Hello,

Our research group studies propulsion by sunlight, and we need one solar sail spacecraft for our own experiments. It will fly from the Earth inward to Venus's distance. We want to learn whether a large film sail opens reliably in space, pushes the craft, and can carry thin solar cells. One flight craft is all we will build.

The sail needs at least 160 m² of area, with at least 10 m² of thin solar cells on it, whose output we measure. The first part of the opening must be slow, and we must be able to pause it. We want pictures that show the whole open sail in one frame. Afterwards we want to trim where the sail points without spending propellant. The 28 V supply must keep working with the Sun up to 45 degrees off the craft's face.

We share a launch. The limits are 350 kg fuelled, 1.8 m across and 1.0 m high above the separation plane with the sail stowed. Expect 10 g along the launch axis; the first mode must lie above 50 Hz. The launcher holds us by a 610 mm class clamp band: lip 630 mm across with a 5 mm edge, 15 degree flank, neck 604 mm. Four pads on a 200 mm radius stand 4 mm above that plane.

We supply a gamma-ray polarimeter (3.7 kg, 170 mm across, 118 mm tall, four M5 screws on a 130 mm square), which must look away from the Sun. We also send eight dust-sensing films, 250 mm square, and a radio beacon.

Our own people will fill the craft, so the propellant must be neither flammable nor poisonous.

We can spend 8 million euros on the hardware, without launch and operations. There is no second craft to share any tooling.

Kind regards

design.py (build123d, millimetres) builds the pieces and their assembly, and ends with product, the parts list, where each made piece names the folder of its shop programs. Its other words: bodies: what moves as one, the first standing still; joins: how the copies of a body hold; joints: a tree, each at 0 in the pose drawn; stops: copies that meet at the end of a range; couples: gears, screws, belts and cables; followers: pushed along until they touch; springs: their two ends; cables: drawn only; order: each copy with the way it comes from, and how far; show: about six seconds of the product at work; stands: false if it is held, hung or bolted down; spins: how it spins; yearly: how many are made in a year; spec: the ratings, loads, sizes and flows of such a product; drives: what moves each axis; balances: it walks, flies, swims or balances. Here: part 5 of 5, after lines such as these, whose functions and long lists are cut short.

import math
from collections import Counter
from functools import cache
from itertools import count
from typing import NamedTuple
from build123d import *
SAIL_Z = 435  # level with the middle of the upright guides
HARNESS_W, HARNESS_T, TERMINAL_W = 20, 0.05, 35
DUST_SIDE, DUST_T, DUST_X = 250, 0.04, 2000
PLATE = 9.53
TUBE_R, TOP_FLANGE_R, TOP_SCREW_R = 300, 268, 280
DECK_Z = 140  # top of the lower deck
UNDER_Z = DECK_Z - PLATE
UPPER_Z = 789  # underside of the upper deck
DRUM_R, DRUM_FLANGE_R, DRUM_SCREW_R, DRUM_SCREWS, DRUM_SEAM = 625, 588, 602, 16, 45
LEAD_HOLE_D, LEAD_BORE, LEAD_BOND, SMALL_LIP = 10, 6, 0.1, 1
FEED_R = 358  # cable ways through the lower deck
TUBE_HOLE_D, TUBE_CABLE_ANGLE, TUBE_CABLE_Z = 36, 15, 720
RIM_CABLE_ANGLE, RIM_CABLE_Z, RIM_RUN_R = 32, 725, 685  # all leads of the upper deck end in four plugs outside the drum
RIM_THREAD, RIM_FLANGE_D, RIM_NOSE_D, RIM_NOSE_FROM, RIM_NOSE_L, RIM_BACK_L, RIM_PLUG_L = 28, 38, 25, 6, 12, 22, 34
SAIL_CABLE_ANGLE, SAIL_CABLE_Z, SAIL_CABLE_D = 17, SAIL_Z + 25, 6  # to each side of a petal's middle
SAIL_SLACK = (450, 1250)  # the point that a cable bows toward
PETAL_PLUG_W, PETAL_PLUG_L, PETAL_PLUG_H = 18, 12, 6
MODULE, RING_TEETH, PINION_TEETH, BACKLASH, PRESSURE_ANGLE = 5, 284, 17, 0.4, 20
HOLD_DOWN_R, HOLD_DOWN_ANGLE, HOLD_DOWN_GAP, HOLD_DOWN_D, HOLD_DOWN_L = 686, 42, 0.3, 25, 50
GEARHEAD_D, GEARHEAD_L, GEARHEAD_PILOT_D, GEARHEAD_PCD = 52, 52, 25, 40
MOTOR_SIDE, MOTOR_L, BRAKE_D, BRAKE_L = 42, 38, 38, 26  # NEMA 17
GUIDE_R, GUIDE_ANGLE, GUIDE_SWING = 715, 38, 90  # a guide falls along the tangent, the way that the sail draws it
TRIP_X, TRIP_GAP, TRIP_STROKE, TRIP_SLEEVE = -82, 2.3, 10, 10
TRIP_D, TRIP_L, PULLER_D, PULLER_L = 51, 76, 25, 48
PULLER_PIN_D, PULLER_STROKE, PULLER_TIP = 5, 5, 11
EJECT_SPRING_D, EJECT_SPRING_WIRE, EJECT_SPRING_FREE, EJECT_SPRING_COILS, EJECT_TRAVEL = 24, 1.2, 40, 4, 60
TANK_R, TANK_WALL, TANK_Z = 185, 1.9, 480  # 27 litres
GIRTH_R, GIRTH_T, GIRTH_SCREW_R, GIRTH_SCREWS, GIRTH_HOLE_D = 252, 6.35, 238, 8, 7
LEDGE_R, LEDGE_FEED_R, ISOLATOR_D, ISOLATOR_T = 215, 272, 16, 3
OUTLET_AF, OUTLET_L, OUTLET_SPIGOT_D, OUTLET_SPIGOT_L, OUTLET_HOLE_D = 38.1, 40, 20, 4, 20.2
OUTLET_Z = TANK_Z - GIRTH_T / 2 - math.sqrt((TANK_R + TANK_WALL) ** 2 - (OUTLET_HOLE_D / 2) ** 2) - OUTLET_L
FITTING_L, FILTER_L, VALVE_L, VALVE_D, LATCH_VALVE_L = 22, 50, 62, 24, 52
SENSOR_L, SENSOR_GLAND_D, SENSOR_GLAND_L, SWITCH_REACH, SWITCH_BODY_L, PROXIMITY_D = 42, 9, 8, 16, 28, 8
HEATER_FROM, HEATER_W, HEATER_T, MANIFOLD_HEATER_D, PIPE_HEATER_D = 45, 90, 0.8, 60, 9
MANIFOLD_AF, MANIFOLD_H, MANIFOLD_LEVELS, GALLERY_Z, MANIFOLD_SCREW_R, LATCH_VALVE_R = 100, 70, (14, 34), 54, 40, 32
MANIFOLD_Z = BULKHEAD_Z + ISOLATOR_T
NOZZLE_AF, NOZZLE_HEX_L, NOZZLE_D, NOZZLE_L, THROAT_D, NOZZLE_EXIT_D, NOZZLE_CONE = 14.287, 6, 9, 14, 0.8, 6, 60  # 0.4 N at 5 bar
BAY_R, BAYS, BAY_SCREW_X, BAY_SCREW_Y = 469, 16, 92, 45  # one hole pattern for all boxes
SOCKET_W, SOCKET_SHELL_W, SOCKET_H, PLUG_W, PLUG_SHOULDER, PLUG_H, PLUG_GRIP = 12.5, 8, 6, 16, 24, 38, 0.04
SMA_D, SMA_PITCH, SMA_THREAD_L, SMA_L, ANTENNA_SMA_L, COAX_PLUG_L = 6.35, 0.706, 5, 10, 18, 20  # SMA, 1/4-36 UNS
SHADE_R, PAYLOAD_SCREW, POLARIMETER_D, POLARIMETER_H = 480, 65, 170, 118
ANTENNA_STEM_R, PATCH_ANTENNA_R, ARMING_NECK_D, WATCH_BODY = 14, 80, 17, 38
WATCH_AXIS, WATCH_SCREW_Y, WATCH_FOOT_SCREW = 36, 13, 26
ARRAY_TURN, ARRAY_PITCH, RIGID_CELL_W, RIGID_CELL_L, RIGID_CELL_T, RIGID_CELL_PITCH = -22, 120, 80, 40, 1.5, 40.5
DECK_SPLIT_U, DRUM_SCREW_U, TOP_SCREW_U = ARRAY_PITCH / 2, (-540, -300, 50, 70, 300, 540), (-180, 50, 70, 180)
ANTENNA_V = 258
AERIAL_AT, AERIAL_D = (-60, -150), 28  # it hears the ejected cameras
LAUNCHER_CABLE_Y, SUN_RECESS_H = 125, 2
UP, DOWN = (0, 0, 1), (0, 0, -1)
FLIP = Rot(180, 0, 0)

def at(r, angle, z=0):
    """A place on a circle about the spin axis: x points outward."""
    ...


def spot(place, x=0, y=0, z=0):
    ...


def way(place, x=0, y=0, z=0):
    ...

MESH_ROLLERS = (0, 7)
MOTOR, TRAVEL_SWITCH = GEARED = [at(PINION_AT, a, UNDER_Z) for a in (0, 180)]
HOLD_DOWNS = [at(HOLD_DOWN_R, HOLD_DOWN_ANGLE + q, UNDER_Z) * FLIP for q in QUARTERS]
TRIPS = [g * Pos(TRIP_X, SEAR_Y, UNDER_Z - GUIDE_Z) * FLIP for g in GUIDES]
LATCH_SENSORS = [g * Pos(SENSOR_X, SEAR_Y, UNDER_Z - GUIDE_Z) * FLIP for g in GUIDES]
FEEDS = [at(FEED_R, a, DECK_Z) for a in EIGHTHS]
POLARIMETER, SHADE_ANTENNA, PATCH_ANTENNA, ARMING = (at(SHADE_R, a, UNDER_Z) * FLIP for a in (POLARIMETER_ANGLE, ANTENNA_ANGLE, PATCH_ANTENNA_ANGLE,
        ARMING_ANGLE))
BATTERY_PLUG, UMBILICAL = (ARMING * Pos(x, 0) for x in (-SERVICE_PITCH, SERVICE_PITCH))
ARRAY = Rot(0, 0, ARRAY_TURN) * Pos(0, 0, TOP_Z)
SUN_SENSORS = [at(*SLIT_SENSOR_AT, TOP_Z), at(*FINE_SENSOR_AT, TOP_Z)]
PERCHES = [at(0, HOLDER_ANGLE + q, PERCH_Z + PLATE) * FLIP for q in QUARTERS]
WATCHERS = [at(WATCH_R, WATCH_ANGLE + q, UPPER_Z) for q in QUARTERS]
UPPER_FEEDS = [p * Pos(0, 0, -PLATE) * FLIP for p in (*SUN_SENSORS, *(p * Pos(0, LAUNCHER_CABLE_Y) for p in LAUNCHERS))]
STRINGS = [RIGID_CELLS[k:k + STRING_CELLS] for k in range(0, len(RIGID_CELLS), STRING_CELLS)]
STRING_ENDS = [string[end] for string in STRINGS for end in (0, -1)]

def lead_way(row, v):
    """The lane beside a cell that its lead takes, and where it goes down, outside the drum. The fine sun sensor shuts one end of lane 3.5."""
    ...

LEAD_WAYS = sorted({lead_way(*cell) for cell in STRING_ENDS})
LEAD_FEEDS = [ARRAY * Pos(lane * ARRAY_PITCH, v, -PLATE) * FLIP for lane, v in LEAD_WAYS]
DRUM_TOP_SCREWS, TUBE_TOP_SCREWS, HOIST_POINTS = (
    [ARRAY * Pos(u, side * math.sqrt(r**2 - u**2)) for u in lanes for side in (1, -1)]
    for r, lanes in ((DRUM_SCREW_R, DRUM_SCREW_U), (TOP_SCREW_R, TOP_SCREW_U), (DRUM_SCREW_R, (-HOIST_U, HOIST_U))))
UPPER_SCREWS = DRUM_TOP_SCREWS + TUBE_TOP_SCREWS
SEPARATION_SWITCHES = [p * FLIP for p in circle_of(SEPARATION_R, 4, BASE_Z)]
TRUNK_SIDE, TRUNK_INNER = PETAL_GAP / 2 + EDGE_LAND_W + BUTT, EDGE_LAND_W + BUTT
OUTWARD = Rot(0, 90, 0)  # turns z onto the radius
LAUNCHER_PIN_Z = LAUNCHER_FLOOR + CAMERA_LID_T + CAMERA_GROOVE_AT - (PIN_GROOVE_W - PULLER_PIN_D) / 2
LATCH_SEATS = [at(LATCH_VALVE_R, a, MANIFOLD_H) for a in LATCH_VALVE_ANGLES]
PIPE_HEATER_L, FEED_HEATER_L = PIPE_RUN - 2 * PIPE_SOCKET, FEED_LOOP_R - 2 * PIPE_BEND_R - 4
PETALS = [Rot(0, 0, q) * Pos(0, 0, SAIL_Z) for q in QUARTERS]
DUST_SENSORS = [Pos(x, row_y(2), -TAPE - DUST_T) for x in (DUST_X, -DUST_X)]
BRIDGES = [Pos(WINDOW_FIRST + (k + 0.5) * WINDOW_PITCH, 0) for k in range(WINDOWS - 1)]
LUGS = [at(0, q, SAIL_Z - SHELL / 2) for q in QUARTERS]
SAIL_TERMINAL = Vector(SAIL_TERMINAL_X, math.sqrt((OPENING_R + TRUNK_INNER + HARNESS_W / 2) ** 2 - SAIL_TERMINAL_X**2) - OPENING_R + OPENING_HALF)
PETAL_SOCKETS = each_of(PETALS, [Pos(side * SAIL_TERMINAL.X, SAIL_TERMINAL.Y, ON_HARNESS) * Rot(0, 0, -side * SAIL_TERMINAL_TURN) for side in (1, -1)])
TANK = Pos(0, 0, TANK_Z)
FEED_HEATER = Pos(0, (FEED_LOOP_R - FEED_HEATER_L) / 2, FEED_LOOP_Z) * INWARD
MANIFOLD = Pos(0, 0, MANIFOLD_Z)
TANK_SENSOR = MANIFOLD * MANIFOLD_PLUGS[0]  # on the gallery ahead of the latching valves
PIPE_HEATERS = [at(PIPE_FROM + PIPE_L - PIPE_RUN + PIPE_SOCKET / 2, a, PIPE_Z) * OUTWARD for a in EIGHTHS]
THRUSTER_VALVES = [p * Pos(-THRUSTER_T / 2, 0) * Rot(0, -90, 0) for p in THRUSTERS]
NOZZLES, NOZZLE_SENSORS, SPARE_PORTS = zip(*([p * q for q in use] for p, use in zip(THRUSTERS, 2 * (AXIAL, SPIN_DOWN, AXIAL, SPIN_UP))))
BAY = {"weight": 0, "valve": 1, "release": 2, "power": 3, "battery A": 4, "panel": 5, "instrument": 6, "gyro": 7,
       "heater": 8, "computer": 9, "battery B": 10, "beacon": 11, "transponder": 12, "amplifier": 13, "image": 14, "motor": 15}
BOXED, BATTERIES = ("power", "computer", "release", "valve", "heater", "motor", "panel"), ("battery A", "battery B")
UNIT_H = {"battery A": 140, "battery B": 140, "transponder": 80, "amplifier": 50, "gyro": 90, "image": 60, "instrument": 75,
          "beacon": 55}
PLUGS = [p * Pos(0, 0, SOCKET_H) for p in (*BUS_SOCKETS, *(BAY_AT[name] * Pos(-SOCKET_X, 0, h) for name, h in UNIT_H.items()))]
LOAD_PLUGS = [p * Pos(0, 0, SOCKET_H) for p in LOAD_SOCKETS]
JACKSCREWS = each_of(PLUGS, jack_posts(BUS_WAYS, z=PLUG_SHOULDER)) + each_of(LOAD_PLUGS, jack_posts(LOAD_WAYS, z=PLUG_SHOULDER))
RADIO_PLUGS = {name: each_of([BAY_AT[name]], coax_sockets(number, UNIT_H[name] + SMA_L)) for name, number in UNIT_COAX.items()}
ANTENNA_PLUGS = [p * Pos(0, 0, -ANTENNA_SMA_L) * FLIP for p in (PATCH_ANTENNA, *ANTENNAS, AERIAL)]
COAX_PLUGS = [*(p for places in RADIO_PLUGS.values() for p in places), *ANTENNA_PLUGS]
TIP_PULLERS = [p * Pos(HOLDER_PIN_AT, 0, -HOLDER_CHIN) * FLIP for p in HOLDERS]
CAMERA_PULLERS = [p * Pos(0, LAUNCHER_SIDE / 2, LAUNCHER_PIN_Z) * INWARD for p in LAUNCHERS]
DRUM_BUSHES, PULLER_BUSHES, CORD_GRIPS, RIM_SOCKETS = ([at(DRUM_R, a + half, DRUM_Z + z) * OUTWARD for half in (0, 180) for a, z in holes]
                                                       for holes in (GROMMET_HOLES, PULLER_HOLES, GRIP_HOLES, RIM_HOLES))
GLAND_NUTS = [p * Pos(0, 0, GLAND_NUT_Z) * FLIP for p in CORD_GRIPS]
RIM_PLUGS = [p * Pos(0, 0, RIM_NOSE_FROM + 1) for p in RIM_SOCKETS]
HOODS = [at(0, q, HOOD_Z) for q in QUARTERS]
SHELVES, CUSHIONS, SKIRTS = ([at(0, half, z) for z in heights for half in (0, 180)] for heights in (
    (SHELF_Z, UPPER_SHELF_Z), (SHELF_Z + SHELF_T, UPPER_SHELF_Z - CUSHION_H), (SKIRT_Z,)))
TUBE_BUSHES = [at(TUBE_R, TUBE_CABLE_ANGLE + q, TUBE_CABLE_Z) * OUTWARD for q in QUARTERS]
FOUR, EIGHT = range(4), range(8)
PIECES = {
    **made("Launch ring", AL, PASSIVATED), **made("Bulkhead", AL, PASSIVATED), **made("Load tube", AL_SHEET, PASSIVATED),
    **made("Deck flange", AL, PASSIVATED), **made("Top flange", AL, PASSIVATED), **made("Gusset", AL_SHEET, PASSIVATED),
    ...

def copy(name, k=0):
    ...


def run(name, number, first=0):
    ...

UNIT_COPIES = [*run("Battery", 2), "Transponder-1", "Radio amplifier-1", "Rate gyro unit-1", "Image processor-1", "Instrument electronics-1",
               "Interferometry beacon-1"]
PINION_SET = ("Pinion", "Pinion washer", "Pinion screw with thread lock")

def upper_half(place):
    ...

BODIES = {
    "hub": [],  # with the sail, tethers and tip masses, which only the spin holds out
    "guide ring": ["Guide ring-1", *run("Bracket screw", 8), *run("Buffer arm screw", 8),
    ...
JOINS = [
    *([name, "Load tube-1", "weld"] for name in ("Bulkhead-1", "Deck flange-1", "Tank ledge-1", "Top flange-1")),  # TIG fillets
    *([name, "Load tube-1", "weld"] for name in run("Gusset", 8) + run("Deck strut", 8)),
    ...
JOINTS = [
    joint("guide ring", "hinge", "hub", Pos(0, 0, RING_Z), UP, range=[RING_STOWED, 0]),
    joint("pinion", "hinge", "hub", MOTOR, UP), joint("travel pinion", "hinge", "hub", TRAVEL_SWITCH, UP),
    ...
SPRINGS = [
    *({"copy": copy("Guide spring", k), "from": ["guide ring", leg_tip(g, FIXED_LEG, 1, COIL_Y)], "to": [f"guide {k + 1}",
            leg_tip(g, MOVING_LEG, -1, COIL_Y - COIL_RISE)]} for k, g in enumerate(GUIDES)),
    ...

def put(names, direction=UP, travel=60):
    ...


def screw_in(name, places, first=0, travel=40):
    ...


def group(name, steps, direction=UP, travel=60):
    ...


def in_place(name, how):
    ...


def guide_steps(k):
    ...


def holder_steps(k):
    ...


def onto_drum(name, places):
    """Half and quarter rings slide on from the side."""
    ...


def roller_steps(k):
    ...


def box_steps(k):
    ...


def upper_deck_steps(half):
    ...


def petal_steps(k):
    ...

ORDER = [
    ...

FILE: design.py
    *group("tank", [put("Tank lower dome-1"), put("Tank outlet-1", DOWN), put("Tank girth ring-1"), put("Porous fill-1", UP, 250),
                    put("Tank upper dome-1", UP, 250), put("Relief boss-1"), put("Tank heater-1", DOWN, 200), put("Pipe grommet-1"),
                    put("Relief valve-1"), put("Filter-1", (0, 1, 0)),
                    put("Tube fitting-10", (0, -1, 0)), put("Fill pipe-1", (0, -1, 0)), put("Feed pipe-1", (0, 1, 0)),
                    in_place("Feed pipe liner-1", "wound"), in_place("Feed pipe heater-1", "wound")], UP, 760),
    put(run("Tank screw", GIRTH_SCREWS), UP, 340), put("Vent pipe-1", UP, 760),
    put(["Gamma-ray polarimeter-1", "Medium-gain antenna-1", "Low-gain antenna-1", "Arming plug-1", "Battery plug-1", "Umbilical socket-1"], DOWN, 140),
    put(run("Payload screw", 8) + run("Antenna screw", 4), DOWN, 140),
    put(["Ring motor-1", "Ring motor shaft-1"], DOWN), put(["Travel switch-1", "Travel switch shaft-1"], DOWN), put(run("Motor screw", 8)),
    *(put(run(name, 2)) for name in PINION_SET),
    put(run("Proximity switch", 4) + run("Hold-down", 4), DOWN), put(run("Proximity switch nut", 4), DOWN),
    *(put([copy("Trip solenoid", k), copy("Trip pin", k)], DOWN) for k in FOUR),
    *group("guide ring", [put("Guide ring-1"), put(run("Hold-down bolt", 4), DOWN), *(step for k in FOUR for step in guide_steps(k))], UP, 700),
    *(step for k in EIGHT for step in roller_steps(k)),
    *(step for k in range(len(BOXED)) for step in box_steps(k)), put(run("Insulating washer", 8, 20), UP, 700),
    put([*UNIT_COPIES, "Balance weight-1"], UP, 700), put(run("Bay screw", 4 * BAYS), UP, 200),
    # The tethers are spliced to their lugs on the bench, and shackled to the sail at the very end.
    *group("drum", [put("Drum flange-1"), put("Drum shell-1"), put("Drum shell-2"), put("Drum top flange-1"),
                    *({"put": [copy("Tether lug", k)], "path": [way(p, x=-80), [0, 0, 400]]} for k, p in enumerate(LUGS)),
                    *onto_drum("Sail shelf", SHELVES), *(put(copy("Holder ledge", k), way(p, x=1), 30) for k, p in enumerate(PERCHES)),
                    *onto_drum("Drum skirt blanket", SKIRTS), *onto_drum("Drum hood blanket", HOODS), *onto_drum("Sail cushion", CUSHIONS),
                    *screw_in("Wall grommet", DRUM_BUSHES + PULLER_BUSHES), *screw_in("Cord grip", CORD_GRIPS), *screw_in("Cord grip nut", GLAND_NUTS),
                    *(step for k in FOUR for step in holder_steps(k)),
                    *(in_place(tether, "tied") for tether in run("Tether", 8))], UP, 700),
    put(run("Drum screw", DRUM_SCREWS), DOWN),
    # The inner harness is plugged in through the open top of the drum, and the two upper antennas while half of the deck is still off.
    *({"put": [copy("Rim socket", k)], "path": [way(p, z=-70), [0, 0, 120]]} for k, p in enumerate(RIM_SOCKETS)),
    *screw_in("Rim socket nut", RIM_SOCKETS),
    put(run("Harness plug", len(PLUGS)) + run("Load plug", len(BOXED)) + run("Coax plug", len(COAX_PLUGS) - 2)), put(run("Jackscrew", len(JACKSCREWS))),
    put(run("Deck shim", len(TUBE_TOP_SCREWS))), put(run("Deck isolator", len(UPPER_SCREWS))), *upper_deck_steps("Upper deck antenna half-1"),
    put(["Low-gain antenna-2", "Camera aerial-1"]), put(run("Antenna screw", 4, 4), UP, 90),
    *({"put": [copy("Coax plug", k)], "path": [[0, 0, -20], way(ARRAY, 3 * DECK_SPLIT_U - u, -v), [0, 0, 100]]}
      for k, (u, v) in enumerate(((0, ANTENNA_V), AERIAL_AT), len(COAX_PLUGS) - 2)),
    *upper_deck_steps("Upper deck sensor half-1"), put(run("Slide washer", len(UPPER_SCREWS))), put(run("Upper deck screw", len(UPPER_SCREWS))),
    put(["Slit sun sensor-1", "Fine sun sensor-1"]), put(run("Sun sensor screw", 4), UP, 90), *screw_in("Rim plug", RIM_PLUGS, travel=20),
    put(run("Eject spring", 2)),
    *(step for k in (0, 1) for step in group(f"ejected camera {k + 1}", [put(copy("Camera lid", k)), put(copy("Camera module", k)),
            put(copy("Camera can", k), UP, 100)])),
    *(put([copy("Pin puller", 4 + k), copy("Puller pin", 4 + k)], way(p, z=1)) for k, p in enumerate(CAMERA_PULLERS)),
    *group("sail", [*(step for k in FOUR for step in group(f"petal {k + 1}", petal_steps(k))),
                    put(run("Bridge", 4 * len(BRIDGES)) + run("Inner patch", 4) + run("Tip patch", 4))], UP, 520),
    *(in_place(shackle, "tied") for shackle in run("Soft shackle", 8)),
    *(put(copy("Petal plug", k), way(p, y=-1), 20) for k, p in enumerate(PETAL_SOCKETS)),
    put(run("Tip mass", 4)), *(in_place(tether, "tied") for tether in run("Tip tether", 4)),
]


# ================================================================ harness
LANE_R, LANE_Z, LANE_PITCH, LANES_ABREAST = TUBE_R + 8, 360, 6, 4  # the loom is laced round the load tube
UNDER_RUN_R, UNDER_RUN_Z, RIM_RUN_Z, INNER_RUN_R = 620, 100, 692, LEDGE_FEED_R
WHITE, COAX, SAIL_LEAD = "white plastic", "#b98a5a plastic", "#c9a63a plastic"
LEAD_D = 1.2  # of the cells' leads
GROMMET_SEATS, GROMMET_SEAT_R = 8, 5.5  # one cable in the middle, the rest round it
LANES, SEATS = count(), Counter()


def cable(d, finish, points):
    """A cable along straight runs between these points, bent at four diameters' radius."""
    points = [Vector(p) for p in points]
    points = [p for k, p in enumerate(points) if k == 0 or (p - points[k - 1]).length > 1]
    legs = [b - a for a, b in zip(points, points[1:])]
    stations = [(points[0], legs[0])]
    for corner, before, after in zip(points[1:], legs, legs[1:]):
        ease = min(max(4 * d * math.tan(math.radians(before.get_angle(after) / 2)), d), 0.49 * before.length, 0.49 * after.length)
        stations += [(corner - before.normalized() * ease, before), (corner + after.normalized() * ease, after)]
    stations.append((points[-1], legs[-1]))
    return {"d": d, "finish": finish, "through": [["hub", [round(v, 1) for v in p], [round(v, 4) for v in u.normalized()]] for p, u in stations]}


def bearing_of(point):
    return math.degrees(math.atan2(point[1], point[0]))


def round_to(r, z, start, end):
    """Points on a level arc about the spin axis, the shorter way from one point's bearing to the other's."""
    first = bearing_of(start)
    span = (bearing_of(end) - first + 180) % 360 - 180
    if abs(span) * math.pi / 180 * r < 30:
        return [spot(at(r, first + span / 2, z))]
    steps = math.ceil(abs(span) / 12)
    return [spot(at(r, first + span * k / steps, z)) for k in range(steps + 1)]


def through(places, toward, before, after):
    """The points on each side of the nearest grommet with room; each cable takes a seat of its own in it."""
    grommet = min((p for p in places if SEATS[tuple(spot(p))] < GROMMET_SEATS), key=lambda p: (p.position - Vector(toward)).length)
    k = SEATS[tuple(spot(grommet))]
    SEATS[tuple(spot(grommet))] += 1
    x, y, _ = spot(at(GROMMET_SEAT_R if k else 0, 360 * k / (GROMMET_SEATS - 1)))
    return [spot(grommet, x, y, before), spot(grommet, x, y, after)]


def plug_top(name, outer=False):
    if name in BOXED:
        return (LOAD_PLUGS if outer else PLUGS)[BOXED.index(name)] * Pos(0, 0, PLUG_H)
    return PLUGS[len(BOXED) + list(UNIT_H).index(name)] * Pos(0, 0, PLUG_H)


def coax_top(name, k=0):
    return spot(RADIO_PLUGS[name][k], z=COAX_PLUG_L)


def loom(source, goal):
    """From a box's load plug, or from a point, up into a lane of the loom, round to the goal, and out to stand over or under it."""
    k = next(LANES)
    r, z = LANE_R + LANE_PITCH * (k % LANES_ABREAST), LANE_Z + LANE_PITCH * (k // LANES_ABREAST)
    start = spot(plug_top(source, True), y=3.5 * (k % 7 - 3)) if isinstance(source, str) else source
    return [start, (*start[:2], z), *round_to(r, z, start, goal), (*goal[:2], z)]


def between_plugs(source, end, d=3, finish=WHITE):
    return cable(d, finish, [*loom(source, end), end])


def approach(terminal, reach=25):
    return [spot(terminal, z=reach), spot(terminal)]


def under_deck(name, terminal, d=3, finish=WHITE, run_r=UNDER_RUN_R, reach=25):
    end = approach(terminal, reach)
    above, below = through(FEEDS, end[0], 30, UNDER_RUN_Z - DECK_Z)
    return cable(d, finish, [*loom(name, above), below, *(round_to(run_r, UNDER_RUN_Z, below, end[0]) if run_r else []), *end])


def rim_socket_for(point):
    """The nearest of the two that serve that half of the upper deck."""
    mates = [k for k in FOUR if upper_half(RIM_SOCKETS[k]) == upper_half(Pos(*point))]
    return min(mates, key=lambda k: (RIM_SOCKETS[k].position - Vector(point)).length)


def to_rim(name, k):
    end = approach(RIM_SOCKETS[k] * Pos(0, 0, -RIM_BACK_L) * FLIP, 30)
    return cable(5, WHITE, [*loom(name, end[0]), *end])


def from_rim(end, d):
    """From a plug outside the drum, round under the deck's rim."""
    plug = RIM_PLUGS[rim_socket_for(end[-1])]
    start, out = spot(plug, z=RIM_PLUG_L), spot(at(RIM_RUN_R, bearing_of(spot(plug)), RIM_CABLE_Z))
    way_round = round_to(RIM_RUN_R, RIM_RUN_Z, out, end[0])
    return cable(d, WHITE, [start, out, *way_round, *end] if len(way_round) > 1 else [start, (*end[0][:2], RIM_CABLE_Z), *end[1:]])


def in_tube(source, end, d=3, finish=WHITE):
    outside, inside = through(TUBE_BUSHES, end[0], 70, INNER_RUN_R - TUBE_R)
    return cable(d, finish, [*loom(source, outside), outside, inside, (*inside[:2], end[0][2]), *end])


def link(a, b, d, finish):
    """A short arch between two plugs."""
    z = max(a[2], b[2]) + 30
    return cable(d, finish, [a, (*a[:2], z), (*b[:2], z), b])


def bus_link(first, second):
    """The bus passes any battery between its plugs on the inner side."""
    a, b = spot(plug_top(first), y=6), spot(plug_top(second), y=-6)
    z = max(a[2], b[2]) + 30
    return cable(6, WHITE, [a, (*a[:2], z), *(round_to(FEED_R - 14, z, a, b)[1:-1] if (BAY[second] - BAY[first]) % BAYS > 1 else []), (*b[:2], z), b])


def to_sail(k):
    """A petal's first cable serves its cells and dust sensors, the second its steering panels."""
    petal, side = PETALS[k // 2], (1, -1)[k % 2]
    inside, outside = through(CORD_GRIPS, spot(petal * at(DRUM_R, 90 - side * SAIL_CABLE_ANGLE)), -50, 60)
    bow, plug = spot(petal, side * SAIL_SLACK[0], SAIL_SLACK[1], SAIL_CABLE_Z - SAIL_Z), spot(PETAL_SOCKETS[k], 0, -1.5 * PETAL_PLUG_L, PETAL_PLUG_H / 2)
    slack = Edge.make_bezier(*map(Vector, (outside, bow, plug)))
    return cable(SAIL_CABLE_D, SAIL_LEAD, [*loom(("instrument", "panel")[k % 2], inside), inside, *(slack @ (j / 12) for j in range(13))])


def from_below(feed, terminal):
    """Up through a grommet of the upper deck."""
    return [spot(feed, z=UPPER_Z - RIM_RUN_Z), *terminal]


def camera_puller_end(k):
    feed = UPPER_FEEDS[2 + k]
    return from_below(feed, [spot(feed, z=-PLATE - LAUNCHER_PIN_Z), spot(CAMERA_PULLERS[k], z=PULLER_L)])


def to_puller(k):
    end = spot(side_of(TIP_PULLERS[k], PULLER_D / 2, PULLER_L - 12))
    inside, outside = through(PULLER_BUSHES, end, -50, 30)
    return cable(3, WHITE, [*loom("release", inside), inside, outside, end])


def beside_cell(row, v, side, out, z=RIGID_CELL_T / 2):
    return spot(ARRAY, row * ARRAY_PITCH + side * (RIGID_CELL_W / 2 + out), v, z)


def string_lead(row, v):
    """Up through the deck, and along the edge of a lane to the tab of a string's end cell."""
    lane, down_v = lead_way(row, v)
    feed, side = LEAD_FEEDS[LEAD_WAYS.index((lane, down_v))], math.copysign(1, lane - row)
    k = SEATS[lane, down_v]
    SEATS[lane, down_v] += 1
    x, y, _ = spot(at(LEAD_D, 72 * k))
    out, leave_v = (2 + k) * LEAD_D, down_v + math.copysign(LEAD_HOLE_D, v - down_v)
    along_lane = [beside_cell(row, leave_v, side, out, 2 * LEAD_D)] * (abs(v - down_v) > 2 * LEAD_HOLE_D)
    return [spot(feed, x, y, UPPER_Z - RIM_RUN_Z), spot(feed, x, y, -PLATE - 8), *along_lane, beside_cell(row, v, side, out + 3, 2 * LEAD_D),
            beside_cell(row, v, side, 0)]


def string_link(first, second):
    """Where a string turns into the next row, or passes the antenna."""
    side = 1 if second[0] > first[0] else -1
    ends = (*first, side), (*second, -1)
    return cable(LEAD_D, WHITE, [beside_cell(*ends[0], 0), *(beside_cell(*end, 12, 5) for end in ends), beside_cell(*ends[1], 0)])

def dust_lead(petal, sensor):
    """Taped to the shaded face, and round the petal's inner edge to the socket."""
    start, under, x, edge = spot(sensor, y=-DUST_SIDE / 2 + 5), -1, SAIL_TERMINAL.X, SAIL_TERMINAL.Y - TRUNK_INNER - HARNESS_W
    points = ((*start[:2], -0.3), (start[0], start[1] - 20, under), (x, edge + 200, under), (x, edge, under), (x, edge, 3),
              (x, SAIL_TERMINAL.Y - PETAL_PLUG_W / 2, 3))
    return cable(0.5, SAIL_LEAD, [spot(petal, *p) for p in points])


def side_of(unit, r, z, angle=180):
    return unit * at(r, angle, z) * OUTWARD


def valve_heater_lead(k):
    """From the end of the pipe's heater on to the valve's."""
    start, end = approach(side_of(PIPE_HEATERS[k], PIPE_HEATER_D / 2, PIPE_HEATER_L - 8, 90), 24), approach(side_of(THRUSTER_VALVES[k], VALVE_D / 2,
            VALVE_L / 2, 90), 16.5)
    return cable(2, WHITE, [*start[::-1], *end])


def manifold_heater_lead(angle):
    """In under the manifold, between two washers."""
    z = MANIFOLD_Z - HEATER_T - 1
    return [spot(at(MANIFOLD_AF, angle, MANIFOLD_Z + MANIFOLD_H)), spot(at(MANIFOLD_AF, angle, z)), spot(at(MANIFOLD_HEATER_D / 2 - 2, angle, z))]


def tank_heater_lead(angle):
    r = math.sqrt((TANK_R + TANK_WALL + HEATER_T) ** 2 - (HEATER_FROM + 20) ** 2)
    return approach(side_of(TANK, r, -GIRTH_T / 2 - HEATER_FROM - 20, angle), 40)


BUS = sorted((name for name in (*BOXED, *UNIT_H) if name not in BATTERIES), key=lambda name: (BAY[name] - BAY["weight"]) % BAYS)
# What hangs on the upper deck: the box that serves it, the end of its lead, and the lead's diameter.
UPPER_LEADS = [*(("release", camera_puller_end(k), 3) for k in (0, 1)),
               *(("image", approach(p * Pos(15, 0, -WATCH_AXIS - WATCH_BODY / 2) * FLIP, 42), 3) for p in WATCHERS),
               *(("computer", from_below(feed, [spot(sensor, z=SUN_RECESS_H)]), 3) for feed, sensor in zip(UPPER_FEEDS, SUN_SENSORS)),
               *(("power", string_lead(*cell), LEAD_D) for cell in STRING_ENDS)]

# Rails. Cells, 28 V: twenty like strings of 0.53 A in four sections, two batteries behind 15 A fuses, and the umbilical's charge line.
# Each section has its own diode and shunt switch; from 28.2 to 29 V the power board shunts one after another.
# 28 V bus, 11 A: the cells by way of the battery plug and two bus switches in series. Each switch has its own pair of separation
# switches, and closes a quarter of a second after one of them. With the battery plug out the bus is dead. It leaves on fused lines:
# computer and gyros 2 A, transponder 2 A, amplifier and beacon 3 A, image processor and instruments 2 A, heater box 8 A.
# Armed 28 V: the bus by way of the arming plug; pulling it stops the ring motor, all releases, valves and steering panels. It leaves on a
# fused line for each box: release 8 A, valve 8 A, motor 3 A, panel 3 A. Every output of a switch board has a 3 A fuse of its own, so a
# short in a load or its lead costs that load alone. 5 V, 1 A: a converter on each board but the power board.
# The bus cable carries the 28 V lines, their return and the serial lines from plug to plug; each driven box takes a select line of its own
# from it, and the release box a data line of its own too. Each switch board is armed by a wire of its own from the computer's load plug:
# while that wire is low or open, the board's feed is off and its registers are held clear. The computer senses the armed rail and the
# release board's feed.
# Ring motor (two phases of 0.4 A), its brake and its encoder: the motor box's bridge board. Steering panels, a bridge for each of eight blocks:
# the panel box's. Hold-downs (1.6 A, one after another), trip solenoids (1.2 A each, heaters off meanwhile) and pin pullers (0.5 A, the tip masses'
# in opposite pairs): the release box's switch board. Thruster valves (0.3 A) and latching valves: the valve box's. Heaters (5 A in all): the
# heater box's.
# Pressure sensors, proximity switches, travel switch, sun sensors and thermistors: the computer board's inputs. It holds the tank at 20 C,
# manifold, pipes and valves 10 K above the tank, so that no vapour condenses in them, and the batteries above 10 C.
# Fixed cameras and the camera aerial: the image processor. Polarimeter, dust sensors and thin cells: the instrument electronics.
# Transponder, beacon and the three antennas: the amplifier's five SMA sockets.
# A cable of several cores is drawn as one, and so are the splices behind a plug
CABLES = [
    *(bus_link(a, b) for a, b in zip(BUS, BUS[1:])),
    link(coax_top("transponder"), coax_top("amplifier"), 4, COAX), between_plugs(coax_top("beacon"), coax_top("amplifier", 4), 4, COAX),
    *(between_plugs(coax_top("amplifier", 1 + k), spot(ANTENNA_PLUGS[k], z=COAX_PLUG_L), 4, COAX) for k in (0, 1)),
    in_tube(coax_top("amplifier", 3), approach(ANTENNA_PLUGS[2] * Pos(0, 0, COAX_PLUG_L), 75), 4, COAX),
    in_tube(coax_top("image"), approach(ANTENNA_PLUGS[3] * Pos(0, 0, COAX_PLUG_L), 75), 4, COAX),
    *(between_plugs(source, spot(plug_top(name), y=y), 3, finish) for name in BATTERIES
      for source, y, finish in (("power", 4, "red plastic"), ("power", -4, "black plastic"), ("heater", 11, WHITE), ("computer", -11, WHITE))),
    *(between_plugs("computer", spot(plug_top(name, True), y=17), 2, "red plastic") for name in ("release", "valve", "heater")),  # arm wires
    *(to_sail(k) for k in EIGHT), *(dust_lead(petal, sensor) for petal in PETALS for sensor in DUST_SENSORS),
    under_deck("motor", side_of(MOTOR, BRAKE_D / 2, -GEARHEAD_L - MOTOR_L - BRAKE_L / 2), 6),
    under_deck("computer", side_of(TRAVEL_SWITCH, GEARHEAD_D / 2, UNDER_RUN_Z - UNDER_Z)),
    under_deck("instrument", side_of(POLARIMETER, POLARIMETER_D / 2, UNDER_Z - UNDER_RUN_Z, -135), 5, run_r=None),
    *(under_deck(name, side_of(p, ARMING_NECK_D / 2, 12, angle), d, run_r=None)
      for name, p, angle, d in (("power", ARMING, 90, 3), ("power", BATTERY_PLUG, 90, 4), ("power", UMBILICAL, -90, 3), ("computer", UMBILICAL, 90, 3))),
    *(under_deck("valve", side_of(p, VALVE_D / 2, VALVE_L / 2, 0)) for p in THRUSTER_VALVES),
    *(under_deck("heater", side_of(p, PIPE_HEATER_D / 2, PIPE_HEATER_L - 80), 2, run_r=None, reach=22) for p in PIPE_HEATERS),
    *(valve_heater_lead(k) for k in EIGHT),
    *(under_deck("computer", side_of(PIPE_HEATERS[k], PIPE_HEATER_D / 2, PIPE_HEATER_L - 120), 2, run_r=None, reach=22) for k in (1, 3)),
    *(under_deck("computer", side_of(p, SENSOR_GLAND_D / 2, SENSOR_L - SENSOR_GLAND_L / 2, 90), reach=50 if way(p, z=1)[2] < 0 else 20)
      for p in NOZZLE_SENSORS),
    *(under_deck("release", side_of(p, TRIP_D / 2, UNDER_Z - UNDER_RUN_Z, -90)) for p in TRIPS),
    *(under_deck("computer", side_of(p, PROXIMITY_D / 2, SWITCH_BODY_L, -90)) for p in LATCH_SENSORS),
    *(under_deck("release", side_of(p, HOLD_DOWN_D / 2, UNDER_Z - UNDER_RUN_Z)) for p in HOLD_DOWNS),
    *(to_puller(k) for k in FOUR), *(from_rim(end, d) for _, end, d in UPPER_LEADS),
    *(string_link(a, b) for string in STRINGS for a, b in zip(string, string[1:]) if a[0] != b[0] or abs(a[1] - b[1]) > 2 * RIGID_CELL_PITCH),
    *(to_rim(name, k) for name, k in sorted({(name, rim_socket_for(end[-1])) for name, end, _ in UPPER_LEADS})),
    in_tube("heater", tank_heater_lead(TUBE_CABLE_ANGLE + 180)), in_tube("computer", tank_heater_lead(TUBE_CABLE_ANGLE + 270), 2),
    in_tube("heater", manifold_heater_lead(225), 2), in_tube("computer", manifold_heater_lead(315), 2),
    in_tube("heater", approach(side_of(FEED_HEATER, PIPE_HEATER_D / 2, FEED_HEATER_L / 2), 40), 2),
    in_tube("computer", approach(TANK_SENSOR * Pos(0, 0, SENSOR_L))),
    *(in_tube("valve", approach(MANIFOLD * p * Pos(0, 0, LATCH_VALVE_L))) for p in LATCH_SEATS),
    *(in_tube("power", approach(p * Pos(0, 0, -SWITCH_REACH) * FLIP, 60)) for p in SEPARATION_SWITCHES),
]


def all_of(name, number, value):
    return {f"{name} {k + 1}": value for k in range(number)}


product = {
    "name": "Solar sail spacecraft",
    "yearly": 1,
    "pieces": PIECES,
    "bodies": BODIES,
    "joins": JOINS,
    "joints": JOINTS,
    "stops": [{"joint": f"guide {k + 1}", "at": angle, "between": [copy(piece, k), copy(stop, k)]} for k in FOUR for angle, piece,
              stop in ((0, "Guide roller", "Guide buffer"), (GUIDE_SWING, "Guide knuckle", "Upright stop"))],
    "followers": [{"joint": f"sear {k + 1}", "between": [copy(name, k) for name in ("Sear", "Guide knuckle", "Trip pin")], "toward": 1}
                  for k in FOUR],
    "couples": [*({"follows": name, "drive": "guide ring", "ratio": -RING_TEETH / PINION_TEETH, "between": [copy("Pinion", k), "Guide ring-1"]}
                  for k, name in enumerate(("pinion", "travel pinion"))),
                *({"follows": f"ring roller {k + 1}", "drive": "guide ring", "friction": True, "between": [copy("Ring roller", k), "Guide ring-1"]}
                  for k in MESH_ROLLERS)],
    "springs": SPRINGS,
    # Solenoids only push and pin pullers only pull: a spring returns the first, a hand the second
    "drives": [{"joint": "guide ring", "by": ["Ring motor-1", "Ring motor shaft-1"], "rated": 75, "peak": 110, "speed": 0.2, "brake": True},
               *({"joint": f"trip {k + 1}", "by": [copy("Trip solenoid", k), copy("Trip pin", k)], "rated": 45, "peak": 70, "speed": 150}
                 for k in FOUR),
               *({"joint": name, "by": [copy("Pin puller", k), copy("Puller pin", k)], "rated": 40, "peak": 60, "speed": 100} for k,
                 name in enumerate([*all_of("tip mass pin", 4, 0), *all_of("camera pin", 2, 0)]))],
    "spins": {"axis": [0, 0, 1], "at": [0, 0, 0]},
    "cables": CABLES,
    "order": ORDER,
    "show": [{"move": {"spin": 50, "guide ring": -360}, "seconds": 1, "steady": True},
             {"move": {"spin": 100, "guide ring": -15, **all_of("tip mass pin", 4, PULLER_STROKE)}, "seconds": 1, "steady": True},
             {"move": {"spin": 135, **all_of("guide", 4, GUIDE_SWING)}, "seconds": 0.7, "steady": True},
             {"move": {"spin": 150, **all_of("tip mass pin", 4, 0)}, "seconds": 0.3, "steady": True},
             {"move": {"spin": 195, "guide ring": 0}, "seconds": 0.9, "steady": True},
             {"move": {"spin": 210, **all_of("trip", 4, TRIP_STROKE)}, "seconds": 0.3, "steady": True},
             {"move": {"spin": 245, **all_of("guide", 4, 0)}, "seconds": 0.7, "steady": True},
             {"move": {"spin": 260, **all_of("trip", 4, 0), **all_of("camera pin", 2, PULLER_STROKE)}, "seconds": 0.3, "steady": True},
             {"move": {"spin": 300, **all_of("camera", 2, EJECT_TRAVEL)}, "seconds": 0.8, "steady": True}],
    "balances": True,
    "stands": False,
    "spec": {"grams": 290000, "volts": 28,  # dry mass; 20 kg of propellant comes on top
             "hot": {"Tank heater-1": 40, **dict.fromkeys(("Manifold heater-1", "Feed pipe heater-1", *run("Pipe heater", 8)), 50)},
             # The tank is rated for the relief valve's setting, which is the vapour pressure at 60 C.
             "loads": [{"in": "Tank lower dome-1", "bar": 17}, {"joint": "guide ring", "newton_metres": 35}],
             "flows": [{"of": "HFC-134a vapour", "bar": 6, "in": [0, 0, OUTLET_Z + OUTLET_L], "out": spot(p, z=NOZZLE_HEX_L), "bore": 2.5}
                       for p in NOZZLES[:3:2]]},
}
